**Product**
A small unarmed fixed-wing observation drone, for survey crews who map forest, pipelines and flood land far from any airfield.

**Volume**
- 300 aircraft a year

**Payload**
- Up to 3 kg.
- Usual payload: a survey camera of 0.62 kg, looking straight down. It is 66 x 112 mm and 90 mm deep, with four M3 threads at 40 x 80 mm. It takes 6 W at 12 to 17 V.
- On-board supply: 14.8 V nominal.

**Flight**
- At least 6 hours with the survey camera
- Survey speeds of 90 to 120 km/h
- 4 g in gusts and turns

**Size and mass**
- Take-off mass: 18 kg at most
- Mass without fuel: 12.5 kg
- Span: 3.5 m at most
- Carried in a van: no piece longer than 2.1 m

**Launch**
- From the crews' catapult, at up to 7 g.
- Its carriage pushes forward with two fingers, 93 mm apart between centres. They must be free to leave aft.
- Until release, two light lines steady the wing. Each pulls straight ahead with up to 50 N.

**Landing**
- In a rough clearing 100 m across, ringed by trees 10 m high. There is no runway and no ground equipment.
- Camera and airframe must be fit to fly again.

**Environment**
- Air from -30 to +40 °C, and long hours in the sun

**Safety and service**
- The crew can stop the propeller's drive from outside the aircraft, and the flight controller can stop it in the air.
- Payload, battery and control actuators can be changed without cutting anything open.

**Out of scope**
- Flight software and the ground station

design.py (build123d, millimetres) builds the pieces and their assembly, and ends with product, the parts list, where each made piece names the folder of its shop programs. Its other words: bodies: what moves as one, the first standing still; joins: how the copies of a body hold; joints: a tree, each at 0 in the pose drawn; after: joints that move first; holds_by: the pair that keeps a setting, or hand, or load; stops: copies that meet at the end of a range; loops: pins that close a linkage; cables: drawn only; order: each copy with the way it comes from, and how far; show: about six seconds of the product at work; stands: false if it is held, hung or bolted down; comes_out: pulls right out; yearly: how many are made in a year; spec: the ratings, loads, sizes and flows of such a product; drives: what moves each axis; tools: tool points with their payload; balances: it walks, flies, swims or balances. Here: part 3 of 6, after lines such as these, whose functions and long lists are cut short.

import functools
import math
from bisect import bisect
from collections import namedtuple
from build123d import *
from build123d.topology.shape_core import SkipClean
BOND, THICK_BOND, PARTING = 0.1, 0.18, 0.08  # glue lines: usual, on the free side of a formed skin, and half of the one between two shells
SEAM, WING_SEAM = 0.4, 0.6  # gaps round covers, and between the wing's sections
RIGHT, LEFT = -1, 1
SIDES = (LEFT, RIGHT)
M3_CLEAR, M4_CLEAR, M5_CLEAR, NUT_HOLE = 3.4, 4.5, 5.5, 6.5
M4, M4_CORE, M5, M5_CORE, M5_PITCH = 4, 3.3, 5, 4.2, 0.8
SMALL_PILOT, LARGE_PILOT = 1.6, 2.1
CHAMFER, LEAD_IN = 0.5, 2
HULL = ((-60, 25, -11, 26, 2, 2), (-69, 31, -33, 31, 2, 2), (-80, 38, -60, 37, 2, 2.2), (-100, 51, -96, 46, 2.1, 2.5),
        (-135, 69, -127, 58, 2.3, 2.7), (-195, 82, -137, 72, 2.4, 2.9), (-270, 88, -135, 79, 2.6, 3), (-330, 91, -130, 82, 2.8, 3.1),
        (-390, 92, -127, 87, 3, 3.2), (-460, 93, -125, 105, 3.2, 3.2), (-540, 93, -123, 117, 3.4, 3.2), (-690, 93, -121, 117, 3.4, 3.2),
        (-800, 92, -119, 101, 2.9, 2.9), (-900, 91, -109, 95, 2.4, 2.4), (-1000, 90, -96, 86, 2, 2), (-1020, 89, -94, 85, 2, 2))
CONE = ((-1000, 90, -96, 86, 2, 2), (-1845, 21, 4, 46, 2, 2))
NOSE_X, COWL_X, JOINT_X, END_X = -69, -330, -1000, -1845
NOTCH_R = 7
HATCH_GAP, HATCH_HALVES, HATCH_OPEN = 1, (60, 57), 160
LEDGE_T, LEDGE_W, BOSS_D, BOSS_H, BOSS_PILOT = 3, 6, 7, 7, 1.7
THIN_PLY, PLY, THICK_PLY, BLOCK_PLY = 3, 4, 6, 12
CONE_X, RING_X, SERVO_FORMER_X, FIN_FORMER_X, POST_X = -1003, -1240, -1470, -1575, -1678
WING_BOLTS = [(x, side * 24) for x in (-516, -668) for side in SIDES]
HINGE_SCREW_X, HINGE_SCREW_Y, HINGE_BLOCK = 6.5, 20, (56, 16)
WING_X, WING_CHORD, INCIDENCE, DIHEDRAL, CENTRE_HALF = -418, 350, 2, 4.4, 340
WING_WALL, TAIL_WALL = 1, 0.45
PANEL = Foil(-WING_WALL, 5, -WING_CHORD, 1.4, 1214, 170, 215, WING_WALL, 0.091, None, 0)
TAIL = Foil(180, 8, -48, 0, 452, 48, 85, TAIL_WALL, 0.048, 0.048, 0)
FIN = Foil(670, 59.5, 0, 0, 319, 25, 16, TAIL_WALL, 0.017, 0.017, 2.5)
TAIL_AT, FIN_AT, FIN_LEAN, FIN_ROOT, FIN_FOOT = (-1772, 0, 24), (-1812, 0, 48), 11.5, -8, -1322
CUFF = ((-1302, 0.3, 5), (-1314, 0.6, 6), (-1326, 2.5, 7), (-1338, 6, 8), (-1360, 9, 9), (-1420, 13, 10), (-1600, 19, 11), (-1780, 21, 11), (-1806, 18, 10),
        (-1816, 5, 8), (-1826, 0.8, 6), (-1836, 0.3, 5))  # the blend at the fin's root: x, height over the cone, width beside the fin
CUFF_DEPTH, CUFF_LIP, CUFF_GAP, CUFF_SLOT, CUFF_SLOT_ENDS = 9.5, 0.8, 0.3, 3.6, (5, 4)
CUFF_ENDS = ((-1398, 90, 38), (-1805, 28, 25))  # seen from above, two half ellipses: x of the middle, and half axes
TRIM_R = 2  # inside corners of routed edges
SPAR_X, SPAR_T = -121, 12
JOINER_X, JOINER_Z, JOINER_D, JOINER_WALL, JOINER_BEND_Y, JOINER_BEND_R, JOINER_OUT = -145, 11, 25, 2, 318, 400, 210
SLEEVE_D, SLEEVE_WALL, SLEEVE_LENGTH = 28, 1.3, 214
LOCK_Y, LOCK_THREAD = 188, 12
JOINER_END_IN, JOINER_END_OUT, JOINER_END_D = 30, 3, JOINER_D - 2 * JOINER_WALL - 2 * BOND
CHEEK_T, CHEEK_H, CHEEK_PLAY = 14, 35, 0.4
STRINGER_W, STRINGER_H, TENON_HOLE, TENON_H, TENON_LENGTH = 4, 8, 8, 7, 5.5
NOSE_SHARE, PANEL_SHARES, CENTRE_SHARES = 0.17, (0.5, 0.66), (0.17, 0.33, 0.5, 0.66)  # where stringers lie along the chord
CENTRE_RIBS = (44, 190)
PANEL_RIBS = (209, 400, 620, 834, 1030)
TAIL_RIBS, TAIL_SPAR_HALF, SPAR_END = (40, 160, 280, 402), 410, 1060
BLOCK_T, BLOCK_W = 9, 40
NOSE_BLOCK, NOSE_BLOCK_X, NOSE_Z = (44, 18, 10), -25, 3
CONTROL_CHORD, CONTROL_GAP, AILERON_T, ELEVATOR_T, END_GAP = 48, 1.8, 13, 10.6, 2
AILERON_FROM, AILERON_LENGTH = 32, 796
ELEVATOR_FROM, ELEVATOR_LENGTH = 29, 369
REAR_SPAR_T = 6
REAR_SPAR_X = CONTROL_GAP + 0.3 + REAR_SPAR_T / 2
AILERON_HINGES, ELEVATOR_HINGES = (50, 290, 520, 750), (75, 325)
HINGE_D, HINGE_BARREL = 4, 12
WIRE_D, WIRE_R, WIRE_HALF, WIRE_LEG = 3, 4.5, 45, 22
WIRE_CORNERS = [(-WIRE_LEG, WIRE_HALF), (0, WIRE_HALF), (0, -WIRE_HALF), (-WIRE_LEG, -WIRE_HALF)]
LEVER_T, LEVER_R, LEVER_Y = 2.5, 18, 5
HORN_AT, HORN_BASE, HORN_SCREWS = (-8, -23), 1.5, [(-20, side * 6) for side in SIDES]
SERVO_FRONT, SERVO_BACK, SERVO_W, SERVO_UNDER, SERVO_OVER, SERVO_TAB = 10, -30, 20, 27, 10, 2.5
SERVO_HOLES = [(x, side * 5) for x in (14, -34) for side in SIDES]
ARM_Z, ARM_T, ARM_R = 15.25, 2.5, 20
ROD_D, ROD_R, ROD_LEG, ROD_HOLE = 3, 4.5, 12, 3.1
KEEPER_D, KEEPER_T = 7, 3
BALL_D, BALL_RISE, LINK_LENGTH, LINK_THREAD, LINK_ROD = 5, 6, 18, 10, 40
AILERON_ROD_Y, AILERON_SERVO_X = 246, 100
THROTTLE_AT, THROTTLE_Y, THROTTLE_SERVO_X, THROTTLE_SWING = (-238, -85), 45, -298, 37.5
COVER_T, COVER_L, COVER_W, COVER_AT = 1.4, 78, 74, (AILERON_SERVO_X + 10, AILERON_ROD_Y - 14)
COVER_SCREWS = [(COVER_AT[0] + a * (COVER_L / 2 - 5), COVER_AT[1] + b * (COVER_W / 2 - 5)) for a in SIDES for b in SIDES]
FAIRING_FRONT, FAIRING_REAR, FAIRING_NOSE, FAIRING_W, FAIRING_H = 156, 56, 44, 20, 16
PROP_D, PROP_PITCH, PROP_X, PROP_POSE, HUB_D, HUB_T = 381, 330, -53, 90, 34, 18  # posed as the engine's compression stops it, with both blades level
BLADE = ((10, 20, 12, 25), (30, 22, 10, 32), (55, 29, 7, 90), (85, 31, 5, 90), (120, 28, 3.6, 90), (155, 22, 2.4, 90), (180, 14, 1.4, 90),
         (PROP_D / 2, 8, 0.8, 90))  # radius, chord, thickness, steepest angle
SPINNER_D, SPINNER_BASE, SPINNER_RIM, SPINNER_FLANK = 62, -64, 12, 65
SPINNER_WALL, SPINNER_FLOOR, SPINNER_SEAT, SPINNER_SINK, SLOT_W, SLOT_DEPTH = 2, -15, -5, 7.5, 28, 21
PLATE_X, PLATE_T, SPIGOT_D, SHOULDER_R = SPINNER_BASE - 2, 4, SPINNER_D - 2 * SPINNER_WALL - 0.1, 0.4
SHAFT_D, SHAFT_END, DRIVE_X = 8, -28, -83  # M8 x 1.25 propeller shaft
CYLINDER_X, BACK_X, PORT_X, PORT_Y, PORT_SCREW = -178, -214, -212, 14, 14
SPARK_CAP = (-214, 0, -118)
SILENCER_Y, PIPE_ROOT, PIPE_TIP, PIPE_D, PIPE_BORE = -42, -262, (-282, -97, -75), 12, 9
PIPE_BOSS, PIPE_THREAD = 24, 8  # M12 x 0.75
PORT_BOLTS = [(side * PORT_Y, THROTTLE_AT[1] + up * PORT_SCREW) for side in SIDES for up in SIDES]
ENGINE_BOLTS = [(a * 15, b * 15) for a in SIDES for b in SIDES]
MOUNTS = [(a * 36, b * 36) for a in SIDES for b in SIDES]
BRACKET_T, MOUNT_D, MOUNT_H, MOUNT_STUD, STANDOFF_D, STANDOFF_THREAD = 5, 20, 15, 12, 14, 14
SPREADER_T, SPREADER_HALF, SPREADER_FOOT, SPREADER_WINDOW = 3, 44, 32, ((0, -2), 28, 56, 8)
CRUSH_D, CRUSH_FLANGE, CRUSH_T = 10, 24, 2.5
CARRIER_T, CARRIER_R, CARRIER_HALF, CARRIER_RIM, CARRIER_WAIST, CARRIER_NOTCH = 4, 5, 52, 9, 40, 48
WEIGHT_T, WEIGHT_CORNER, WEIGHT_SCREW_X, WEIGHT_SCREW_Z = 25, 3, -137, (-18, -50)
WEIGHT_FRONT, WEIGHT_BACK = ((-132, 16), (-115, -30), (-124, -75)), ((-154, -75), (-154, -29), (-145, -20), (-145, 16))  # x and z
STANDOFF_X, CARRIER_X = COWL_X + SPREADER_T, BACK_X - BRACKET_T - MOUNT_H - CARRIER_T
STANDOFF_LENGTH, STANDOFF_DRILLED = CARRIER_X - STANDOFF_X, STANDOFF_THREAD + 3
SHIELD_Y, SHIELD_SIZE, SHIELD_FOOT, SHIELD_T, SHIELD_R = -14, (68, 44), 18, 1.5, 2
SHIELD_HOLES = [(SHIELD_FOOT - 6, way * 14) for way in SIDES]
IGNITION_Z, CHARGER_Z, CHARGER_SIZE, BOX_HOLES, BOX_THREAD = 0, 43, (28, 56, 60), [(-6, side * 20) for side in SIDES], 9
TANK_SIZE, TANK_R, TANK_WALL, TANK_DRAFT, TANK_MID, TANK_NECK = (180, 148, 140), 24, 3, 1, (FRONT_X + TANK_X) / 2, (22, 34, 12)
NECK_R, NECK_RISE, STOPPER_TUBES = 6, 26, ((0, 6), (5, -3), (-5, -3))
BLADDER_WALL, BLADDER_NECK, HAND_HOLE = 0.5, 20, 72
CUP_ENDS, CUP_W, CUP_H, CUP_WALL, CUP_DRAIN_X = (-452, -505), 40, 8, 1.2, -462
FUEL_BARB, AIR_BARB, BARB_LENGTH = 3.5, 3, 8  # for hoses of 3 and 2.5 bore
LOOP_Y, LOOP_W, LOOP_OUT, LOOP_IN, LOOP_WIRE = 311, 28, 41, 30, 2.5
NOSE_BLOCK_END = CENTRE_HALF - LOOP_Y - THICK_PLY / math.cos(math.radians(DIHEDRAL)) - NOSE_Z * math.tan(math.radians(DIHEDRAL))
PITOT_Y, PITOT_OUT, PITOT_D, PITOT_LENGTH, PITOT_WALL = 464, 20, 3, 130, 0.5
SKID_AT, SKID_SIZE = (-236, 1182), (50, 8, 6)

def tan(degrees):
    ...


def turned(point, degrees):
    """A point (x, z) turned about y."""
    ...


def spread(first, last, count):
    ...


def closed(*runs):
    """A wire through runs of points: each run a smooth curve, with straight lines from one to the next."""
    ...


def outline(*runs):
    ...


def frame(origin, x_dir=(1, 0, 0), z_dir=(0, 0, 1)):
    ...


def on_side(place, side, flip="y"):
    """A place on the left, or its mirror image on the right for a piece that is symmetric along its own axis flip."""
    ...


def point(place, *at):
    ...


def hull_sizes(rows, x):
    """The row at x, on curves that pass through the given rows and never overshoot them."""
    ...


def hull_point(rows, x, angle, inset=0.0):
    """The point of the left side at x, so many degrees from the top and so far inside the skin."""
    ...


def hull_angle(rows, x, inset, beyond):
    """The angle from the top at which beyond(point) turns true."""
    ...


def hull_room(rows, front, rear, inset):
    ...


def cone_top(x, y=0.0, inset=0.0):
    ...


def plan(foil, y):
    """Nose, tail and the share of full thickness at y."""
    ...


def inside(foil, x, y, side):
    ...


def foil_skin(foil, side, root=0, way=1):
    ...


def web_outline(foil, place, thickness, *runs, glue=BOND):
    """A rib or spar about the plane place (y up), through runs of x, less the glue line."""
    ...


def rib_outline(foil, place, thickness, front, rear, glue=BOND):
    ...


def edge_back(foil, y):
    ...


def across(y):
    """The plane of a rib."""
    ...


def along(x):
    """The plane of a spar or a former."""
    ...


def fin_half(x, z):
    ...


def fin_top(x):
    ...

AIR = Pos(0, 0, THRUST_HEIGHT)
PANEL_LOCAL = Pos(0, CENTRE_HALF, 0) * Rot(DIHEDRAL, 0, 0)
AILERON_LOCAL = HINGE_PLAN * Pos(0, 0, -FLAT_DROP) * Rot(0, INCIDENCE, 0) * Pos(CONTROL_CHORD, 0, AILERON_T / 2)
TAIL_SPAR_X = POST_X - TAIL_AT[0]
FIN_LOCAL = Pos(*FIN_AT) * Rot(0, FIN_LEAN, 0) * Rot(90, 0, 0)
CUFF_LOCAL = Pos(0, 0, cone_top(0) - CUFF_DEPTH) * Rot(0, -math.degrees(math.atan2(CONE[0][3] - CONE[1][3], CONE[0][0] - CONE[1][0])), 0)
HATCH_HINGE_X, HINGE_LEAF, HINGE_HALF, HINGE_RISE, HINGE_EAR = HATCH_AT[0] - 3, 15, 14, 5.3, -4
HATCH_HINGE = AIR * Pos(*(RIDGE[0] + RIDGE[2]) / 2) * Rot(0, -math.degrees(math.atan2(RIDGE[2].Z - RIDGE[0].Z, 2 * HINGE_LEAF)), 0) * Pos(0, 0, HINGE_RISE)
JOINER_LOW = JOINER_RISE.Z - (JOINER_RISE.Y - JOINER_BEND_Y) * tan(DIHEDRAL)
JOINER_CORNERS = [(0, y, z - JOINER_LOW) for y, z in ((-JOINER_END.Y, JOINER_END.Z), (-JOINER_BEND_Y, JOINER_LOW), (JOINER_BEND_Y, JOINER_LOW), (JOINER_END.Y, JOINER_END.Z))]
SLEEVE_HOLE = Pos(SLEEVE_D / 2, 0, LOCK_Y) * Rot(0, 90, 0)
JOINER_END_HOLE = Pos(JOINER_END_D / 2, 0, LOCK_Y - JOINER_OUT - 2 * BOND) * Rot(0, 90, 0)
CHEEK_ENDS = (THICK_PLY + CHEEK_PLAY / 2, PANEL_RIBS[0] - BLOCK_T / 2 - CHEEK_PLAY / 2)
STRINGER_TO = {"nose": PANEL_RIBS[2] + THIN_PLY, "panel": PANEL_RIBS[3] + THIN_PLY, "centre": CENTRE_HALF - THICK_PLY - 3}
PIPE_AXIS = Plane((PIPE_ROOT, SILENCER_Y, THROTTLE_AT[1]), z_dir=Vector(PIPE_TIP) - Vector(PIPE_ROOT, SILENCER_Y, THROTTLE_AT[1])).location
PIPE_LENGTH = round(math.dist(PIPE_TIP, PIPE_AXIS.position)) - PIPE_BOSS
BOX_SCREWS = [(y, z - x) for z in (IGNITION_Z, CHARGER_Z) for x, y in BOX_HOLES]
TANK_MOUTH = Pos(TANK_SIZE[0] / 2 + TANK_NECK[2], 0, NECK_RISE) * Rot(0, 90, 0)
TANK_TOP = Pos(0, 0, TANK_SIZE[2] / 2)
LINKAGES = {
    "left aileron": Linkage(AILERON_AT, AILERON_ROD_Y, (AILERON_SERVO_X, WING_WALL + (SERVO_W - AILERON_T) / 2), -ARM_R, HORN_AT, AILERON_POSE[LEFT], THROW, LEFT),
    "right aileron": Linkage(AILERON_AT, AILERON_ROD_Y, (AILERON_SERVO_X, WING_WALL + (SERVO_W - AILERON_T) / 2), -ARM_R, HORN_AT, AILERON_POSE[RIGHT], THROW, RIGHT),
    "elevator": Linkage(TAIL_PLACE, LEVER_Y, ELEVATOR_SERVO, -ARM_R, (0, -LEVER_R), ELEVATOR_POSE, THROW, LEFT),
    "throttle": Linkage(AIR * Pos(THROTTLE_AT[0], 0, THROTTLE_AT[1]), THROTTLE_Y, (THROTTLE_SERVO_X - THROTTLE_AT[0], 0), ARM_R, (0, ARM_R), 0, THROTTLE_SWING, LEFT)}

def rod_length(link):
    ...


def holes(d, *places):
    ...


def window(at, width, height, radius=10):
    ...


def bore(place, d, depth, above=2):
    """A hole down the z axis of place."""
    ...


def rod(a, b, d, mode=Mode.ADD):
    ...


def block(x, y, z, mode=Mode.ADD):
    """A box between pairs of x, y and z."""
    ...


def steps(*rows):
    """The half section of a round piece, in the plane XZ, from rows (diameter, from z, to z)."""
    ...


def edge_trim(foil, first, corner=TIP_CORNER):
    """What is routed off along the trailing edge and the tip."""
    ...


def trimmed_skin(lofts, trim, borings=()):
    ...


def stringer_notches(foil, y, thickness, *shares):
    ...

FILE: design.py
def tenon_z(y):
    return round((inside(PANEL, SPAR_X, y, 1) - inside(PANEL, SPAR_X, y, -1)) / 2)


def tenon(y, way):
    """On a rib's end, into the front (way 1) or the back (way -1) of the main spar."""
    with Locations((SPAR_X + way * SPAR_T / 2, tenon_z(y))):
        Rectangle(2 * TENON_LENGTH, TENON_H)


def make_panel_rib(k):
    y = PANEL_RIBS[k]
    thickness = THIN_PLY if k else BLOCK_T
    tail = plan(PANEL, y + thickness / 2)[1]
    front = SPAR_X - SPAR_T / 2
    rear = tail + (CONTROL_CHORD + REAR_SPAR_X + REAR_SPAR_T / 2 + 0.4 if y < AILERON_FROM + AILERON_LENGTH else 12)
    with BuildPart() as rib:
        with BuildSketch():
            add(rib_outline(PANEL, across(y), thickness, front, rear))
            if y < STRINGER_TO["panel"]:
                stringer_notches(PANEL, y, thickness, *PANEL_SHARES)
            if k == 0:
                holes(SLEEVE_D + BOND, (JOINER_X, JOINER_Z))
                window((-198, 6), 48, 11, 5)
            else:
                tenon(y, -1)
                window((front - 29 - 2 * k, 9.5 - k), 40 + 4 * k, 19 - 2.5 * k, 4)
        extrude(amount=thickness / 2, both=True)
    return rib.part


def make_nose_rib(k):
    y = PANEL_RIBS[k]
    with BuildPart() as rib:
        with BuildSketch():
            add(rib_outline(PANEL, across(y), THIN_PLY, edge_back(PANEL, y + THIN_PLY / 2), SPAR_X + SPAR_T / 2, BOND / 2))
            tenon(y, 1)
            if y < STRINGER_TO["nose"]:
                stringer_notches(PANEL, y, THIN_PLY, NOSE_SHARE)
        extrude(amount=THIN_PLY / 2, both=True)
    return rib.part


def make_sleeve_nose_rib():
    return make_nose_rib(0)


def make_inner_nose_rib():
    return make_nose_rib(1)


def make_middle_nose_rib():
    return make_nose_rib(2)


def make_outer_nose_rib():
    return make_nose_rib(3)


CHEEK_AXIS, CHEEK_GROOVE = SPAR_X - SPAR_T / 2 - JOINER_X, SLEEVE_D + 2 * BOND


def make_sleeve_cheek():
    """It is bonded to the main spar's back, and the sleeve is bedded in its groove from end to end."""
    with BuildPart() as cheek:
        with BuildSketch(Plane.YZ):
            Rectangle(CHEEK_H, CHEEK_T, align=(Align.CENTER, Align.MIN))
            holes(CHEEK_GROOVE, (0, CHEEK_AXIS))
        extrude(amount=(CHEEK_ENDS[1] - CHEEK_ENDS[0]) / 2, both=True)
    return cheek.part


def make_sleeve_rib():
    return make_panel_rib(0)


def make_inner_rib():
    return make_panel_rib(1)


def make_middle_rib():
    return make_panel_rib(2)


def make_outer_rib():
    return make_panel_rib(3)


def make_tip_rib():
    return make_panel_rib(4)


def make_main_spar():
    with BuildPart() as spar:
        with BuildSketch():
            add(web_outline(PANEL, along(SPAR_X), SPAR_T, spread(THICK_PLY, SPAR_END, 24)))
            holes(PITOT_D + BOND, (PITOT_Y, NOSE_Z))
            holes(TENON_HOLE, *((y, tenon_z(y)) for y in PANEL_RIBS))
        extrude(amount=SPAR_T / 2, both=True)
    return spar.part


def make_rear_spar():
    with BuildPart() as spar:
        with BuildSketch():
            add(web_outline(PANEL, AILERON_LOCAL * along(REAR_SPAR_X), REAR_SPAR_T, spread(-22, AILERON_LENGTH + END_GAP, 8)))
            holes(HINGE_D + BOND, *((y, 0) for y in AILERON_HINGES))
        extrude(amount=REAR_SPAR_T / 2, both=True)
    return spar.part


def lock_holes():
    return [on_side(Pos(0, 0, -JOINER_LOW) * PANEL_LOCAL * Pos(0, LOCK_Y, JOINER_Z - JOINER_D / 2) * Rot(180, 0, 0), side) for side in SIDES]


def make_wing_joiner():
    with BuildPart() as joiner:
        with BuildLine() as path:
            FilletPolyline(*JOINER_CORNERS, radius=JOINER_BEND_R)
        with BuildSketch(Plane(path.wire() @ 0, z_dir=path.wire() % 0)):
            Circle(JOINER_D / 2)
            Circle(JOINER_D / 2 - JOINER_WALL, mode=Mode.SUBTRACT)
        sweep(path=path.wire())
        for place in lock_holes():
            bore(place, M4_CLEAR, 5)
    return joiner.part


def make_joiner_end():
    """It leads the joiner into the sleeve, and takes the panel screw."""
    with BuildPart() as end:
        revolve(steps((JOINER_END_D, -JOINER_END_IN, 0), (JOINER_D, 0, JOINER_END_OUT)), Axis.Z)
        rims = end.edges().filter_by(GeomType.CIRCLE).sort_by(Axis.Z)
        chamfer(rims[0], CHAMFER)
        chamfer(end.edges().filter_by(GeomType.CIRCLE).sort_by(Axis.Z)[-1], LEAD_IN)
        bore(JOINER_END_HOLE, M4, LOCK_THREAD)
        drilled(JOINER_END_HOLE, M4_CORE, LOCK_THREAD + 3)
    return end.part


def make_joiner_sleeve():
    with BuildPart() as sleeve:
        with BuildSketch():
            Circle(SLEEVE_D / 2)
            Circle(SLEEVE_D / 2 - SLEEVE_WALL, mode=Mode.SUBTRACT)
        extrude(amount=SLEEVE_LENGTH)
        bore(SLEEVE_HOLE, M4_CLEAR, 4)
    return sleeve.part


def make_bolt_block():
    with BuildPart() as part:
        with BuildSketch():
            Rectangle(BLOCK_W, 2 * CENTRE_RIBS[0] - THICK_PLY)
            holes(M5_CLEAR, *((0, y) for _, y in WING_BOLTS[:2]))
        extrude(amount=BLOCK_PLY / 2, both=True)
    return part.part


def loop_holes():
    return [Pos(NOSE_BLOCK[1] / 2, way * LOOP_W / 2, 0) * Rot(0, 90, 0) for way in SIDES]


def make_nose_block():
    """It holds a wire loop, and its mitre lies on the end rib."""
    length, width, height = NOSE_BLOCK
    with BuildPart() as part:
        with BuildSketch(Plane.YZ):
            lean = height / 2 * tan(DIHEDRAL)
            Polygon((NOSE_BLOCK_END - length, -height / 2), (NOSE_BLOCK_END + lean, -height / 2), (NOSE_BLOCK_END - lean, height / 2), (NOSE_BLOCK_END - length, height / 2), align=None)
        extrude(amount=width / 2, both=True)
        for place in loop_holes():
            bore(place, LOOP_WIRE + BOND, width + 2)
    return part.part


def make_pitot_tube():
    with BuildPart() as tube:
        with BuildSketch():
            Circle(PITOT_D / 2)
            Circle(PITOT_D / 2 - PITOT_WALL, mode=Mode.SUBTRACT)
        extrude(amount=PITOT_LENGTH)
    return tube.part


def make_tip_skid():
    length, width, height = SKID_SIZE
    with BuildPart() as skid:
        with BuildSketch(Plane.XZ) as side:
            Polygon((-length / 2, 0), (length / 2, 0), (length / 2, 1), (length / 2 - 12, height), (-length / 2 + 3, height), (-length / 2, 1), align=None)
            fillet(side.vertices().group_by(Axis.Y)[-1], 3)
        extrude(amount=width / 2, both=True)
    return skid.part


def make_servo_frame():
    with BuildPart() as ring:
        with BuildSketch():
            RectangleRounded(COVER_L + 10, COVER_W + 10, 8)
            window((0, 0), COVER_L - 20, COVER_W - 14, 3)
            holes(SMALL_PILOT, *((x - COVER_AT[0], y - COVER_AT[1]) for x, y in COVER_SCREWS))
        extrude(amount=THICK_PLY / 2, both=True)
    return ring.part


def fairing(side, inset):
    front, depth = FAIRING_FRONT - 4 * inset, COVER_T + FAIRING_H - inset
    rear = FAIRING_REAR - inset
    top = -COVER_T + 0.3 if not inset else 1
    with BuildPart() as body:
        with BuildSketch(Plane.XZ.offset(-side * AILERON_ROD_Y)):
            with BuildLine():
                Polyline((front, -COVER_T - 1), (front, top), (rear, top), (rear, -depth), (front - FAIRING_NOSE, -depth))
                TangentArc((front - FAIRING_NOSE, -depth), (front, -COVER_T - 1), tangent=(1, 0))
            make_face()
        extrude(amount=FAIRING_W / 2 - inset, both=True)
        with BuildSketch(Plane.YZ.offset(rear)):
            with Locations((side * AILERON_ROD_Y, -depth)):
                RectangleRounded(FAIRING_W - 2 * inset, 60, 5 - inset, align=(Align.CENTER, Align.MIN))
        extrude(amount=front - rear, mode=Mode.INTERSECT)
    return body.part


def make_servo_cover(side):
    """The servo lies on it between two posts, and its fairing hides the arm and the rod's front end."""
    outer, room = fairing(side, 0), fairing(side, 1)
    face_y = AILERON_ROD_Y - ARM_Z
    with BuildPart() as cover:
        with BuildSketch():
            with Locations((COVER_AT[0], side * COVER_AT[1])):
                RectangleRounded(COVER_L, COVER_W, 5 - SEAM)
            holes(2.4, *((x, side * y) for x, y in COVER_SCREWS))
        extrude(amount=-COVER_T)
        add(outer)
        add(room & Pos(0, 0, 0) * Solid.make_box(400, 800, 60, Plane((COVER_AT[0] + COVER_L / 2 - 8 - 400, -400, -30))), mode=Mode.SUBTRACT)
        for x, _ in SERVO_HOLES[::2]:
            post = AILERON_SERVO_X - x
            block((post - 3.5, post + 3.5), (side * (face_y - 9), side * face_y), (0, SERVO_W - 1))
        for x, z in SERVO_HOLES:
            bore(frame((AILERON_SERVO_X - x, side * face_y, SERVO_W / 2 + z), z_dir=(0, side, 0)), BOSS_PILOT, 10)
    return cover.part


def make_left_servo_cover():
    return make_servo_cover(LEFT)


def make_right_servo_cover():
    return make_servo_cover(RIGHT)


def control_section(thickness, tail_z, tail_t):
    """Bevelled strip, as (x, z) about the hinge."""
    nose, back = -CONTROL_GAP, -CONTROL_GAP - 1.2
    return [(nose, 3), (back, thickness / 2 - 0.3), (-CONTROL_CHORD, tail_z + tail_t / 2), (-CONTROL_CHORD, tail_z - tail_t / 2), (back, -thickness / 2), (nose, -3)]


AILERON_SECTION = control_section(AILERON_T, WING_WALL - AILERON_T / 2, 2 * WING_WALL)
ELEVATOR_SECTION = [(x, math.copysign(min(abs(z), ELEVATOR_T / 2 - 0.3), z)) for x, z in control_section(ELEVATOR_T, 0, 1.4)]


def nose_hole(y):
    return Pos(-CONTROL_GAP, y, 0) * Rot(0, 90, 0)


def aileron_holes(side):
    return [(nose_hole(side * y), HINGE_D + BOND, HINGE_BARREL + 1) for y in AILERON_HINGES] + [
        (Pos(x, side * (AILERON_ROD_Y + y), -AILERON_T / 2) * Rot(180, 0, 0), SMALL_PILOT, 5.5) for x, y in HORN_SCREWS]

def elevator_holes(side):
    return [(nose_hole(side * y), HINGE_D + BOND, HINGE_BARREL + 1) for y in ELEVATOR_HINGES] + [
        (nose_hole(side * (WIRE_HALF - 2)), 7.5, WIRE_R), (nose_hole(side * WIRE_HALF), WIRE_D + BOND, WIRE_LEG)]


def drilled(place, d, depth):
    """A blind hole that ends in the drill's point."""
    bore(place, d, depth)
    with Locations(place * Pos(0, 0, -depth) * Rot(180, 0, 0)):
        Cone(d / 2, 0, d / 2 / tan(59), align=(Align.CENTER, Align.CENTER, Align.MIN), mode=Mode.SUBTRACT)


def make_control(section, first, last, borings):
    with BuildPart() as strip:
        with BuildSketch(Plane.XZ.offset(-first)):
            Polygon(*section, align=None)
        extrude(amount=abs(last - first), dir=(0, last - first, 0))
        for boring in borings:
            drilled(*boring)
    return strip.part


def make_left_aileron():
    return make_control(AILERON_SECTION, 0, AILERON_LENGTH, aileron_holes(LEFT))


def make_right_aileron():
    return make_control(AILERON_SECTION, 0, -AILERON_LENGTH, aileron_holes(RIGHT))


def make_elevator():
    return make_control(ELEVATOR_SECTION, ELEVATOR_FROM, ELEVATOR_FROM + ELEVATOR_LENGTH, elevator_holes(LEFT))


def tail_trim():
    edge = edge_trim(TAIL, 20, 10)
    with BuildSketch() as trim:
        add(edge)
        mirror(about=Plane.XZ)
        with Locations((CONTROL_GAP, 0)):
            RectangleRounded(CONTROL_CHORD + 20, 2 * (ELEVATOR_FROM + ELEVATOR_LENGTH + END_GAP), TRIM_R, align=(Align.MAX, Align.CENTER))
    return trim.sketch


def make_tailplane_skin():
    return trimmed_skin(foil_skin(TAIL, 1, way=LEFT) + foil_skin(TAIL, 1, way=RIGHT), tail_trim())


def tail_spar(x, thickness, half, hinges=()):
    with BuildPart() as spar:
        with BuildSketch():
            add(web_outline(TAIL, along(x), thickness, spread(-half, 0, 10), spread(0, half, 10)))
            for y in hinges:
                holes(HINGE_D + BOND, (y, 0), (-y, 0))
        extrude(amount=thickness / 2, both=True)
    return spar.part


def make_tailplane_spar():
    return tail_spar(TAIL_SPAR_X, THICK_PLY, TAIL_SPAR_HALF)


def make_elevator_spar():
    return tail_spar(REAR_SPAR_X, REAR_SPAR_T, TAIL_RIBS[-1] - THIN_PLY / 2, ELEVATOR_HINGES)


def tail_rib(y, rear):
    with BuildPart() as rib:
        with BuildSketch():
            add(rib_outline(TAIL, across(y), THIN_PLY, TAIL_SPAR_X - THICK_PLY / 2, rear))
            window((54, 0), 54, 7, 3)
        extrude(amount=THIN_PLY / 2, both=True)
    return rib.part


def make_tailplane_root_rib():
    return tail_rib(TAIL_RIBS[0], REAR_SPAR_X + REAR_SPAR_T / 2)


def make_tailplane_rib():
    return tail_rib(TAIL_RIBS[1], REAR_SPAR_X + REAR_SPAR_T / 2)


def make_tailplane_outer_rib():
    return tail_rib(TAIL_RIBS[2], REAR_SPAR_X + REAR_SPAR_T / 2)


def make_tailplane_tip_rib():
    return tail_rib(TAIL_RIBS[3], TAIL.tail + 14)


def fin_trim():
    """The root follows the tail cone; the whip aerial passes a notch in the top."""
    root = []
    for x in spread(FIN_AT[0] - 10, FIN_FOOT, 26):
        z = cone_top(x)
        for _ in range(3):
            z = cone_top(x, fin_half(x, z)) + BOND
        root.append(tuple(point(FIN_LOCAL.inverse(), x, 0, z))[:2])
    edge = edge_trim(FIN, FIN_ROOT, 12)
    with BuildSketch() as trim:
        add(edge)
        add(outline(root, [(FIN.nose + 40, root[-1][1])], [(FIN.nose + 40, FIN_ROOT - 15)], [(root[0][0], FIN_ROOT - 15)]))
        with Locations(Pos(*tuple(point(FIN_LOCAL.inverse(), POST_X, 0, fin_top(POST_X)))[:2]) * Rot(0, 0, 90 + FIN_LEAN)):
            SlotCenterToCenter(6, 3.2)
    return trim.sketch


def make_fin_skin(side):
    return trimmed_skin(foil_skin(FIN, -side, FIN_ROOT), fin_trim())


def make_left_fin_skin():
    return make_fin_skin(LEFT)


def make_right_fin_skin():
    return make_fin_skin(RIGHT)


def cuff_slot(x, z):
    """Half the width that lets the fin pass."""
    return max(fin_half(x, z) + TAIL_WALL + CUFF_GAP, CUFF_SLOT / 2)


def cuff_half(x):
    """The cuff's inside at x as (y, z): from its ridge over the lip beside the fin, down the blend and over the flange that lies on the cone."""
    height, width = hull_sizes(CUFF, x)
    top, rise = cone_top(x) + BOND + height, height / 5
    neck, foot = cuff_slot(x, top - rise) + CUFF_LIP, cuff_slot(x, cone_top(x)) + CUFF_LIP
    on_cone = lambda y: Vector(y, cone_top(x, y) + BOND)
    start, corner, end = Vector(neck, top - rise), on_cone(foot + width / 6) + Vector(0, width / 15), on_cone(foot + width)
    ridge = [Vector(neck * math.sin(math.radians(a)), top - rise * (1 - math.cos(math.radians(a)))) for a in spread(0, 90, 4)[:-1]]
    blend = [start * (1 - t) ** 2 + corner * 2 * t * (1 - t) + end * t * t for t in spread(0, 1, 8)]
    hem = hull_point(CONE, x, hull_angle(CONE, x, 0, lambda p: p.Z < cone_top(x) - CUFF_DEPTH - 2)).Y
    return ridge + blend + [on_cone(end.X + (hem - end.X) * t * (1 + 2 * t) / 3) for t in spread(0, 1, 5)[1:]]


def cuff_points(x, out=0.0):
    half = cuff_half(x)
    both = [Vector(-p.X, p.Y) for p in half[:0:-1]] + half
    normals = [Vector(0, 0, 1).cross(b - a).normalized() for a, b in zip(both[:1] + both, both[1:] + both[-1:])]
    return [point(CUFF_LOCAL.inverse(), x, *tuple(p + n * out)[:2]) for p, n in zip(both, normals)]


CUFF_STATIONS = [x for a, b in zip(CUFF, CUFF[1:]) for x in spread(a[0], b[0], 2 if a[0] - b[0] < 30 else 4)[:-1]] + [CUFF[-1][0]]


def cuff_trim():
    """The flange's round ends, and the slot for the fin."""
    lips = [(x, cuff_half(x)[3:5]) for x in CUFF_STATIONS if CUFF[3][0] >= x >= CUFF[-4][0]]
    slot = [tuple(point(CUFF_LOCAL.inverse(), x, neck.X - CUFF_LIP, lip.Y))[:2] for x, (lip, neck) in lips]
    with BuildSketch() as trim:
        with Locations(((CUFF[0][0] + CUFF[-1][0]) / 2, 0)):
            Rectangle(CUFF[0][0] - CUFF[-1][0] + 40, 120)
        with Locations(((CUFF_ENDS[0][0] + CUFF_ENDS[1][0]) / 2, 0)):
            Rectangle(CUFF_ENDS[0][0] - CUFF_ENDS[1][0], 100, mode=Mode.SUBTRACT)
        for x, *axes in CUFF_ENDS:
            with Locations((x, 0)):
                Ellipse(*axes, mode=Mode.SUBTRACT)
        with BuildLine():
            Spline(*slot)
            Spline(slot[0], (slot[0][0] + CUFF_SLOT_ENDS[0], 0), tangents=((1, -0.3), (0, -1)))
            Spline(slot[-1], (slot[-1][0] - CUFF_SLOT_ENDS[1], 0), tangents=((-1, 0), (0, -1)))
            mirror(about=Plane.XZ)
        make_face()
    return trim.sketch


def make_fin_cuff():
    """It slides down over the fin, and blends it into the tail cone. Its rim lies in the plane z = 0."""
    blank = Solid.make_loft([closed(cuff_points(x, TAIL_WALL), cuff_points(x)[::-1]) for x in CUFF_STATIONS])
    return trimmed_skin(blank.split(Plane.XY), cuff_trim())


# ---------------------------------------------------------------- linkages

def bent_wire(corners, d, radius):
    with BuildPart() as wire:
        with BuildLine() as path:
            FilletPolyline(*corners, radius=radius)
        with BuildSketch(Plane(path.wire() @ 0, z_dir=path.wire() % 0)):
            Circle(d / 2)
        sweep(path=path.wire())
    return wire.part


def rod_corners(name):
    y, length = ARM_T / 2 + ROD_R, rod_length(LINKAGES[name])
    return [(0, y - ROD_LEG), (0, y), (-length, y), (-length, y - ROD_LEG)]


def make_aileron_rod():
    return bent_wire(rod_corners("left aileron"), ROD_D, ROD_R)


def make_elevator_rod():
    return bent_wire(rod_corners("elevator"), ROD_D, ROD_R)


def make_ball_stud():
    """It stands on an arm at z = 0."""
    with BuildPart() as stud:
        revolve(steps((3, -ARM_T - 5, 0), (5.5, 0, 1.5), (2.4, 1.5, BALL_RISE)), Axis.Z)
        with Locations((0, 0, BALL_RISE)):
            Sphere(BALL_D / 2)
    return stud.part


def make_ball_socket():
    """Round its ball at the origin, with the rod's thread along x."""
    with BuildPart() as link:
        rod((0, 0, -1.5), (0, 0, 1.5), BALL_D + 3)
        rod((3, 0, 0), (LINK_LENGTH, 0, 0), 5)
        Sphere(BALL_D / 2 + 0.04, mode=Mode.SUBTRACT)
        bore(Pos(LINK_LENGTH, 0, 0) * Rot(0, 90, 0), 3, LINK_THREAD)
    return link.part


def make_elevator_wire():
    return bent_wire(WIRE_CORNERS, WIRE_D, WIRE_R)


def make_elevator_lever():
    """Its fork is silver-soldered to the elevator wire."""
    with BuildPart() as lever:
        with BuildSketch():
            Polygon((0.7, 1), (-1, 4.5), (-6.5, 4.5), (-6.5, -8), (-3.5, -LEVER_R - 1), (3.5, -LEVER_R + 1), (-1.5, -7), (0.7, -1), align=None)
            with Locations((0, -LEVER_R)):
                Circle(3.8)
            with Locations((2, 0)):
                SlotCenterToCenter(4, WIRE_D + BOND, mode=Mode.SUBTRACT)
            holes(ROD_HOLE, (0, -LEVER_R))
        extrude(amount=LEVER_T / 2, both=True)
    return lever.part


def make_control_horn():
    base = -AILERON_T / 2
    with BuildPart() as horn:
        with BuildSketch(Plane.XY.offset(base)):
            with Locations((-19, 0)):
                RectangleRounded(28, 19, 3)
            holes(2.4, *HORN_SCREWS)
        extrude(amount=-HORN_BASE)
        with BuildSketch(Plane.XZ):
            Polygon((-5, base - 1), (-31, base - 1), (HORN_AT[0] - 3.5, HORN_AT[1] - 1), (HORN_AT[0] + 3.5, HORN_AT[1]), align=None)
            with Locations(HORN_AT):
                Circle(3.7)
            holes(ROD_HOLE, HORN_AT)
        extrude(amount=ARM_T / 2, both=True)
    return horn.part


def make_rod_keeper():
    with BuildPart() as keeper:
        revolve(steps((KEEPER_D, 0, KEEPER_T)), Axis.Z)
        bore(Pos(0, 0, KEEPER_T), ROD_D - 0.02, KEEPER_T)
    return keeper.part


def make_hinge_leaf(way):
    """A half of a pin hinge: a barrel to glue, and the fork (way 1) or the eye (way -1)."""
    with BuildPart() as leaf:
        rod((way * CONTROL_GAP, 0, 0), (way * (CONTROL_GAP + HINGE_BARREL), 0, 0), HINGE_D)
        for y in ((0.8, 1.8), (-1.8, -0.8)) if way > 0 else ((-0.7, 0.7),):
            rod((0, y[0], 0), (0, y[1], 0), 3)
            block((0, way * (CONTROL_GAP + 1)), y, (-0.8, 0.8))
        rod((0, -1, 0), (0, 1, 0), 1.2 if way > 0 else 1.3, Mode.ADD if way > 0 else Mode.SUBTRACT)
    return leaf.part


def make_hatch_hinge_leaf(way):
    """A half of the spring hinge, with its damper in the barrel: the fixed leaf (way -1) or the moving one (way 1). Their lugs meet when it is open."""
    lug = turned((way * 10, 0), -way * (180 - HATCH_OPEN) / 2)
    back = (HATCH_HINGE.inverse() * AIR) * hull_room(HULL, HATCH_HINGE_X + 30, JOINT_X - 15, -BOND / 2)
    root, foot, ear = way * HINGE_RISE, -2.5 * HINGE_RISE, HINGE_SCREW_Y + 4
    with BuildPart() as leaf:
        with BuildSketch(Plane.XZ):
            Polygon((root, foot), (way * HINGE_LEAF, foot), (way * HINGE_LEAF, HINGE_EAR + 1), lug, (lug[0] * 0.55, lug[1] * 0.55), (root, 0), align=None)
        extrude(amount=HINGE_HALF, both=True)
        for side in SIDES:
            block((root, way * HINGE_LEAF), (side * (HINGE_HALF - 1), side * (HINGE_HALF + 2)), (foot, HINGE_EAR))
            block((way * 2.5, way * HINGE_LEAF), (side * (HINGE_HALF + 1), side * ear), (foot, HINGE_EAR))
        add(back, mode=Mode.SUBTRACT)
        for y in ((6.1, HINGE_HALF), (-HINGE_HALF, -6.1)) if way < 0 else ((-6, 6),):
            rod((0, y[0], 0), (0, y[1], 0), 10)
            block((0, way * 7), y, (-3, 0.5))
        rod((0, -7, 0), (0, 7, 0), 4 if way < 0 else 4.1, Mode.ADD if way < 0 else Mode.SUBTRACT)
        for side in SIDES:
            bore(Pos(way * HINGE_SCREW_X, side * HINGE_SCREW_Y, HINGE_EAR), M3_CLEAR, 10)
    return leaf.part


def make_servo_case():
    """The holes in its lugs are those of the eyelets that come with it."""
    middle, length = (SERVO_FRONT + SERVO_BACK) / 2, SERVO_FRONT - SERVO_BACK
    with BuildPart() as case:
        with BuildSketch(Plane.XY.offset(-SERVO_UNDER)):
            with Locations((middle, 0)):
                RectangleRounded(length, SERVO_W, 2)
        extrude(amount=SERVO_UNDER + SERVO_OVER)
        with BuildSketch():
            with Locations((middle, 0)):
                RectangleRounded(length + 14, SERVO_W - 2, 2)
            holes(2.6, *SERVO_HOLES)
        extrude(amount=SERVO_TAB)
        rod((0, 0, SERVO_OVER), (0, 0, SERVO_OVER + 2), 14)
        bore(Pos(0, 0, SERVO_OVER + 2), 6.1, 9)
    return case.part


def make_servo_output():
    with BuildPart() as output:
        rod((0, 0, 3.2), (0, 0, ARM_Z), 6)
        rod((0, 0, SERVO_OVER + 2.2), (0, 0, ARM_Z), 10)
        with BuildSketch(Plane.XY.offset(ARM_Z)):
            Circle(5)
            SlotCenterPoint((ARM_R / 2, 0), (ARM_R, 0), 7)
            holes(ROD_HOLE, (ARM_R, 0), (ARM_R - 6, 0))
        extrude(amount=ARM_T / 2, both=True)
    return output.part


# ---------------------------------------------------------------- power plant; round pieces have z along the thrust line

def make_crankcase():
    """Single-cylinder four-stroke with pushrods, hung cylinder down."""
    x = CYLINDER_X
    fins = [row for z in spread(-40, -94, 12) for row in ((60, z, z - 1.5), (44, z - 1.5, z - 4.5))]
    with BuildPart() as engine:
        revolve(Rot(0, 90, 0) * steps((32, -90, -104), (38, -104, x + 28), (58, x + 28, x - 28), (56, x - 28, BACK_X)), Axis.X)
        revolve(Pos(x, 0, 0) * steps((46, -15, -40), *fins), Axis((x, 0, 0), (0, 0, 1)))
        block((x + 20, x - 20), (-37, 37), (-3, 3))  # mounting lugs
        block((x + 46, x + 26), (-18, 18), (-10, -34))  # cam housing
        block((x - 18, PORT_X), (-26, 26), (-66, -104))  # ports
        block((-108, -122), (-6, 6), (15, 25))  # Hall sensor
        for side in SIDES:
            with BuildSketch(Plane.XY.offset(-96)):
                with Locations((x + 12, side * 13)):
                    SlotOverall(46, 17)
            extrude(amount=-18, taper=6)  # rocker covers
            rod((x + 38, side * 11, -30), (x + 30, side * 13, -98), 7)  # pushrod tubes
            bore(Pos(PORT_X, side * PORT_Y, THROTTLE_AT[1]) * Rot(0, -90, 0), 11, 10)
        rod((x - 12, 0, -98), SPARK_CAP, 13)
        bore(Pos(-90, 0, 0) * Rot(0, 90, 0), 15.1, 60)
        for y, z in ENGINE_BOLTS:
            bore(Pos(BACK_X, y, z) * Rot(0, -90, 0), 4, 10)
        for y, z in PORT_BOLTS:
            bore(Pos(PORT_X, y, z) * Rot(0, -90, 0), 3, 9)
    return engine.part


def make_crankshaft():
    with BuildPart() as shaft:
        revolve(steps((SHAFT_D, SHAFT_END, DRIVE_X), (28, DRIVE_X, DRIVE_X - 6.8), (15, DRIVE_X - 6.8, -149.8)), Axis.Z)
        bore(Pos(0, 0, SHAFT_END), 4, 12)
    return shaft.part


def port_flange(y):
    with BuildSketch(Plane.YZ.offset(PORT_X)) as flange:
        with Locations((y, THROTTLE_AT[1])):
            SlotCenterToCenter(2 * PORT_SCREW, 10, rotation=90)
            Circle(10)
            holes(M3_CLEAR, (0, PORT_SCREW), (0, -PORT_SCREW))
    return flange.sketch


def make_carburettor():
    x, z = THROTTLE_AT
    flange = port_flange(PORT_Y)
    with BuildPart() as body:
        extrude(flange, amount=-4)
        rod((PORT_X, PORT_Y, z), (x - 15, PORT_Y, z), 17)
        block((x + 11, x - 11), (PORT_Y - 13, PORT_Y + 13), (z - 10, z + 10))
        rod((x, PORT_Y, z), (x, THROTTLE_Y - 6, z), 11)
        rod((x, PORT_Y - 8, z), (x, PORT_Y - 8, z + 18), 4)  # fuel nipple
        rod((x, PORT_Y + 8, z), (x, THROTTLE_Y, z), 5.1, Mode.SUBTRACT)
        rod((PORT_X, PORT_Y, z), (x - 15, PORT_Y, z), 11, Mode.SUBTRACT)
    return body.part


def make_throttle_lever():
    with BuildPart() as lever:
        rod((0, PORT_Y + 8.2, 0), (0, THROTTLE_Y, 0), 5)
        rod((0, THROTTLE_Y - 5.8, 0), (0, THROTTLE_Y, 0), 9)
        with BuildSketch(Plane.XZ.offset(-THROTTLE_Y)):
            SlotCenterPoint((0, ARM_R / 2), (0, ARM_R), 7)
            holes(ROD_HOLE, (0, ARM_R))
        extrude(amount=ARM_T / 2, both=True)
    return lever.part


def make_silencer():
    z = THROTTLE_AT[1]
    elbow, mouth = (PORT_X - 14, -PORT_Y, z), PIPE_AXIS * Pos(0, 0, PIPE_BOSS)
    flange = port_flange(-PORT_Y)
    with BuildPart() as silencer:
        revolve(Pos(0, SILENCER_Y, z) * Rot(0, 90, 0) * steps((24, -226, -230), (32, -230, -304), (24, -304, -308)), Axis((0, SILENCER_Y, z), (1, 0, 0)))
        extrude(flange, amount=-4)
        rod((PORT_X, -PORT_Y, z), elbow, 14)
        with Locations(elbow):
            Sphere(7.5)
        rod(elbow, (-244, SILENCER_Y, z), 14)
        rod(PIPE_AXIS.position, mouth.position, PIPE_D + 5)
        bore(mouth, PIPE_D, PIPE_THREAD + 2)
    return silencer.part


def make_tail_pipe():
    """It is screwed in through the cowl's side opening, and leads the exhaust clear of the belly and the camera."""
    with BuildPart() as pipe:
        revolve(steps((PIPE_D, -PIPE_THREAD, PIPE_LENGTH)), Axis.Z)
        with BuildSketch():
            RegularPolygon(7, 6, major_radius=False)
        extrude(amount=4)
        bore(Pos(0, 0, PIPE_LENGTH), PIPE_BORE, PIPE_LENGTH + PIPE_THREAD)
    return pipe.part


def make_generator_stator():
    with BuildPart() as stator:
        revolve(steps((49, -92, -104)), Axis.Z)
        bore(Pos(0, 0, -92), 32.05, 12)
    return stator.part


def make_generator_rotor():
    with BuildPart() as rotor:
        revolve(steps((30, PLATE_X, DRIVE_X + 3), (57, DRIVE_X + 3, -103)), Axis.Z)
        rod((0, 0, DRIVE_X), (0, 0, -104), 50, Mode.SUBTRACT)
        bore(Pos(0, 0, PLATE_X), SHAFT_D + 0.05, 20)
    return rotor.part


def make_engine_bracket():
    with BuildPart() as bracket:
        with BuildSketch() as face:
            Circle(29)
            for angle in (45, -45):
                SlotCenterToCenter(2 * math.hypot(*MOUNTS[0]), MOUNT_D, rotation=angle)
            fillet([v for v in face.vertices() if abs(math.hypot(v.X, v.Y) - 29) < 0.01 and min(abs(v.X), abs(v.Y)) > 1], 5)
            holes(22, (0, 0))
            holes(M4_CLEAR, *ENGINE_BOLTS)
            holes(M5_CLEAR, *MOUNTS)
        extrude(amount=BRACKET_T / 2, both=True)
    return bracket.part


def make_engine_standoff():
    with BuildPart() as standoff:
        revolve(steps((STANDOFF_D, 0, STANDOFF_LENGTH)), Axis.Z)
        for end in (Pos(0, 0, STANDOFF_LENGTH), Rot(180, 0, 0)):
            bore(end, M5, STANDOFF_THREAD)
            drilled(end, M5_CORE, STANDOFF_DRILLED)
        rims = standoff.edges().filter_by(GeomType.CIRCLE).group_by(Axis.Z)
        chamfer(rims[0] + rims[-1], CHAMFER)
    return standoff.part


def carrier_side():
    """One of the carrier's two arms, seen from the side, from its foot on z = 0."""
    half, straight = MOUNTS[0][1] + MOUNT_D / 2, MOUNT_H
    reach, top, bottom = WEIGHT_SCREW_X + CARRIER_RIM - CARRIER_X, max(WEIGHT_SCREW_Z) + CARRIER_RIM, min(WEIGHT_SCREW_Z) - CARRIER_RIM
    with BuildSketch() as side:
        Polygon((-half, 0), (half, 0), (half, straight), (top, reach), (bottom, reach), (-half, straight), align=None)
        fillet(side.vertices().group_by(Axis.Y)[-1], CARRIER_RIM)
        holes(M5_CLEAR, *((z, WEIGHT_SCREW_X - CARRIER_X) for z in WEIGHT_SCREW_Z))
    return side.sketch


def carrier_foot_cuts():
    """Holes for the rubber mounts' studs, and notches for the engine's leads and the fuel hose."""
    with BuildSketch() as cuts:
        with Locations(*MOUNTS):
            Circle(M5_CLEAR / 2)
        with Locations(*((0, way * (CARRIER_WAIST + CARRIER_NOTCH) / 2) for way in SIDES)):
            RectangleRounded(CARRIER_NOTCH, CARRIER_NOTCH, NOTCH_R)
    return cuts.sketch


def make_weight_carrier():
    """The rubber mounts clamp it to the standoffs, and its arms reach forward beside the engine, free of it."""
    side, cuts = carrier_side(), carrier_foot_cuts()
    outer, reach = CARRIER_HALF + CARRIER_T, side.bounding_box().max.Y
    with BuildPart() as carrier:
        with BuildSketch(Plane.XZ) as section:
            Polygon((-outer, 0), (outer, 0), (outer, reach), (CARRIER_HALF, reach), (CARRIER_HALF, CARRIER_T), (-CARRIER_HALF, CARRIER_T), (-CARRIER_HALF, reach),
                    (-outer, reach), align=None)
            fillet(section.vertices().group_by(Axis.Y)[1], CARRIER_R)
            fillet(section.vertices().group_by(Axis.Y)[0], CARRIER_R + CARRIER_T)
        extrude(amount=reach, both=True)
        with BuildSketch(Plane.YZ):
            add(side)
        extrude(amount=reach, both=True, mode=Mode.INTERSECT)
        extrude(cuts, amount=CARRIER_T, mode=Mode.SUBTRACT)
    return carrier.part


def make_trim_weight():
    """The pair balances the aircraft with the survey camera, and comes off for the full payload. It lies between cowl and cylinder."""
    with BuildPart() as weight:
        with BuildSketch() as face:
            with BuildLine():
                ThreePointArc(*WEIGHT_FRONT)
                Polyline(WEIGHT_FRONT[-1], *WEIGHT_BACK, WEIGHT_FRONT[0])
            make_face()
            fillet(face.vertices(), WEIGHT_CORNER)
            holes(M5, *((WEIGHT_SCREW_X, z) for z in WEIGHT_SCREW_Z))
        extrude(amount=WEIGHT_T / 2, both=True)
    return weight.part


def make_spreader_plate():
    """It spreads the standoffs' feet over the firewall, and carries ignition unit and charger."""
    top = CHARGER_Z + CHARGER_SIZE[0] / 2
    with BuildPart() as plate:
        with BuildSketch():
            with Locations((0, -SPREADER_HALF)):
                RectangleRounded(2 * SPREADER_HALF, SPREADER_HALF + top, SPREADER_FOOT / 2, align=(Align.CENTER, Align.MIN))
            with Locations(*MOUNTS):
                Circle(SPREADER_FOOT / 2)
            window(*SPREADER_WINDOW)
            holes(M5_CLEAR, *MOUNTS)
            holes(M3_CLEAR, *BOX_SCREWS)
        extrude(amount=SPREADER_T / 2, both=True)
    return plate.part


def make_crush_bush():
    """Its flange lies behind the firewall and its sleeve meets the spreader plate, so that a standoff's screw clamps metal alone."""
    with BuildPart() as bush:
        revolve(steps((CRUSH_FLANGE, -CRUSH_T, 0), (CRUSH_D, 0, THICK_PLY)), Axis.Z)
        chamfer(bush.edges().filter_by(GeomType.CIRCLE).sort_by(Axis.Z)[-1], CHAMFER)
        bore(Pos(0, 0, THICK_PLY), M5_CLEAR, THICK_PLY + CRUSH_T)
    return bush.part


def make_heat_shield():
    """It stands between the silencer and the throttle servo, with its foot on z = 0."""
    length, width = SHIELD_SIZE
    with BuildPart() as shield:
        with BuildSketch(Plane.XZ) as section:
            Polygon((0, 0), (SHIELD_FOOT, 0), (SHIELD_FOOT, SHIELD_T), (SHIELD_T, SHIELD_T), (SHIELD_T, length), (0, length), align=None)
            fillet([v for v in section.vertices() if (v.X, v.Y) == (SHIELD_T, SHIELD_T)], SHIELD_R)
            fillet([v for v in section.vertices() if (v.X, v.Y) == (0, 0)], SHIELD_R + SHIELD_T)
        extrude(amount=width / 2, both=True)
        fillet(shield.edges().filter_by(Axis.X).group_by(Axis.Z)[-1] + shield.edges().filter_by(Axis.Z).group_by(Axis.X)[-1], 4)
        for x, y in SHIELD_HOLES:
            bore(Pos(x, y, SHIELD_T), 2.4, SHIELD_T)
    return shield.part


def make_rubber_mount(d, height, thread, stud, depth):
    with BuildPart() as mount:
        revolve(steps((thread, -stud, 0), (d, 0, height)), Axis.Z)
        bore(Pos(0, 0, height), thread, depth)
    return mount.part


def spinner_arc(wall):
    """Radius and centre (r, z) of the spinner's flank, which leaves its rim without a kink."""
    return SPINNER_FLANK - wall, (SPINNER_D / 2 - SPINNER_FLANK, SPINNER_BASE + SPINNER_RIM)


def spinner_r(z, wall=0):
    radius, centre = spinner_arc(wall)
    return centre[0] + math.sqrt(radius ** 2 - (z - centre[1]) ** 2)


def make_spinner():
    rim, room = SPINNER_BASE + SPINNER_RIM, SPINNER_D / 2 - SPINNER_WALL
    with BuildPart() as cone:
        with BuildSketch(Plane.XZ):
            with BuildLine():
                Polyline((room, rim), (room, SPINNER_BASE + CHAMFER), (room + CHAMFER, SPINNER_BASE), (SPINNER_D / 2, SPINNER_BASE), (SPINNER_D / 2, rim))
                RadiusArc((SPINNER_D / 2, rim), (spinner_r(0), 0), -SPINNER_FLANK)
                Polyline((spinner_r(0), 0), (SPINNER_SINK / 2, 0), (SPINNER_SINK / 2, SPINNER_SEAT), (M4_CLEAR / 2, SPINNER_SEAT), (M4_CLEAR / 2, SPINNER_FLOOR),
                         (spinner_r(SPINNER_FLOOR, SPINNER_WALL), SPINNER_FLOOR))
                RadiusArc((spinner_r(SPINNER_FLOOR, SPINNER_WALL), SPINNER_FLOOR), (room, rim), SPINNER_FLANK - SPINNER_WALL)
            make_face()
        revolve(axis=Axis.Z)
        block((-40, 40), (-SLOT_W / 2, SLOT_W / 2), (SPINNER_BASE - 1, SPINNER_BASE + SLOT_DEPTH), Mode.SUBTRACT)
    return cone.part


def make_spinner_backplate():
    with BuildPart() as plate:
        revolve(steps((SPINNER_D, PLATE_X, SPINNER_BASE), (SPIGOT_D, SPINNER_BASE, PLATE_X + PLATE_T)), Axis.Z)
        chamfer(plate.edges().filter_by(GeomType.CIRCLE).sort_by(Axis.Z)[-1], CHAMFER)
        fillet(plate.edges().filter_by(GeomType.CIRCLE).group_by(Axis.Z)[1].sort_by(SortBy.RADIUS)[0], SHOULDER_R)
        bore(Pos(0, 0, PLATE_X + PLATE_T), SHAFT_D + BOND, PLATE_T)
    return plate.part


def blade_section(radius, chord, thickness, pitch):
    """A section of the blade that points along +x; the propeller turns right-handed about z."""
    c, s = math.cos(math.radians(pitch)), math.sin(math.radians(pitch))
    def at(t, side):
        u = chord * (0.45 - t * t)
        w = side * thickness * (0.62 if side > 0 else 0.38) * (2.969 * t - 1.26 * t ** 2 - 3.516 * t ** 4 + 2.843 * t ** 6 - 1.036 * t ** 8) + side * 0.3 * t
        return radius, u * c - w * s, PROP_X + u * s + w * c
    return closed([at(t, 1) for t in spread(1, 0, 8)] + [at(t, -1) for t in spread(0, 1, 8)[1:]])


def make_propeller():
    sections = [blade_section(r, chord, t, min(math.degrees(math.atan(PROP_PITCH / math.tau / r)), most)) for r, chord, t, most in BLADE]
    with BuildPart() as propeller:
        revolve(steps((HUB_D, PROP_X - HUB_T / 2, PROP_X + HUB_T / 2)), Axis.Z)
        with PolarLocations(0, 2):
            add(Solid.make_loft(sections))
        bore(Pos(0, 0, PROP_X + HUB_T / 2), SHAFT_D + BOND, HUB_T)
    return propeller.part


# ---------------------------------------------------------------- tank, equipment and fittings

def tank_body(inset):
    length, width, height = (size - 2 * inset for size in TANK_SIZE)
    with BuildPart() as body:
        with BuildSketch(Plane.XZ):
            RectangleRounded(length, height, TANK_R + 4 - inset)
        extrude(amount=width / 2, both=True, taper=TANK_DRAFT)
        fillet(body.edges().group_by(Axis.Y)[0] + body.edges().group_by(Axis.Y)[-1], TANK_R - inset)
        root, end, radius, skirt = length / 2 - 1.5, length / 2 + TANK_NECK[2], TANK_NECK[1] / 2 - inset, TANK_NECK[1] / 2 + NECK_R + 0.5
        with BuildSketch(Plane.XY.offset(NECK_RISE)) as neck:
            Polygon((root - 5, 0), (end, 0), (end, radius), (root, radius), (root, skirt), (root - 5, skirt), align=None)
            fillet([v for v in neck.vertices() if math.dist((v.X, v.Y), (root, radius)) < 0.01], NECK_R + inset)
            fillet([v for v in neck.vertices() if math.dist((v.X, v.Y), (end, radius)) < 0.01], NECK_R - inset)
        revolve(axis=Axis((0, 0, NECK_RISE), (1, 0, 0)))
    return body.part


def make_fuel_tank():
    """It bears the bladder all round, and catches what might leak. The bladder is drawn out through its hand hole and the wing seat's window."""
    outer, room = tank_body(0), tank_body(TANK_WALL)
    with BuildPart() as tank:
        add(outer)
        add(room, mode=Mode.SUBTRACT)
        bore(TANK_MOUTH, TANK_NECK[0], 8)
        bore(TANK_TOP, HAND_HOLE, 2 * TANK_WALL)
    return tank.part


def make_fuel_bladder():
    """The stopper squeezes its neck against the tank's."""
    outer, room = tank_body(TANK_WALL + BOND), tank_body(TANK_WALL + BOND + BLADDER_WALL)
    with BuildPart() as bladder:
        add(outer)
        rod(point(TANK_MOUTH, 0, 0, 0), point(TANK_MOUTH, 0, 0, -TANK_WALL - 1), TANK_NECK[0] - BOND)
        add(room, mode=Mode.SUBTRACT)
        bore(TANK_MOUTH, BLADDER_NECK, 8)
    return bladder.part


def make_tank_stopper():
    with BuildPart() as stopper:
        revolve(steps((BLADDER_NECK + 3, -10, -TANK_WALL - 1), (BLADDER_NECK + 0.6, -TANK_WALL - 1, 0), (28, 0, 3)), Axis.Z)
        for x, y in STOPPER_TUBES:
            rod((x, y, -18), (x, y, 12), 4)
            rod((x, y, -18), (x, y, 12), 3, Mode.SUBTRACT)
    return stopper.part

def make_drip_cup():
    """It lies under the stopper and its hose joints, and drains overboard."""
    front, rear = CUP_ENDS
    spout = [(CUP_DRAIN_X, y, CUP_WALL + 1.2) for y in (CUP_W / 2 - CUP_WALL - 1, CUP_W / 2 - CUP_WALL / 2, CUP_W / 2 + BARB_LENGTH)]
    with BuildPart() as cup:
        for inset, mode in ((0, Mode.ADD), (CUP_WALL, Mode.SUBTRACT)):
            with BuildSketch(Plane.XY.offset(inset)):
                with Locations(((front + rear) / 2, 0)):
                    RectangleRounded(front - rear - 2 * inset, CUP_W - 2 * inset, 5 - inset)
            extrude(amount=CUP_H, mode=mode)
        rod(*spout[1:], FUEL_BARB + 0.3)
        rod(*spout[::2], 2, Mode.SUBTRACT)
    return cup.part
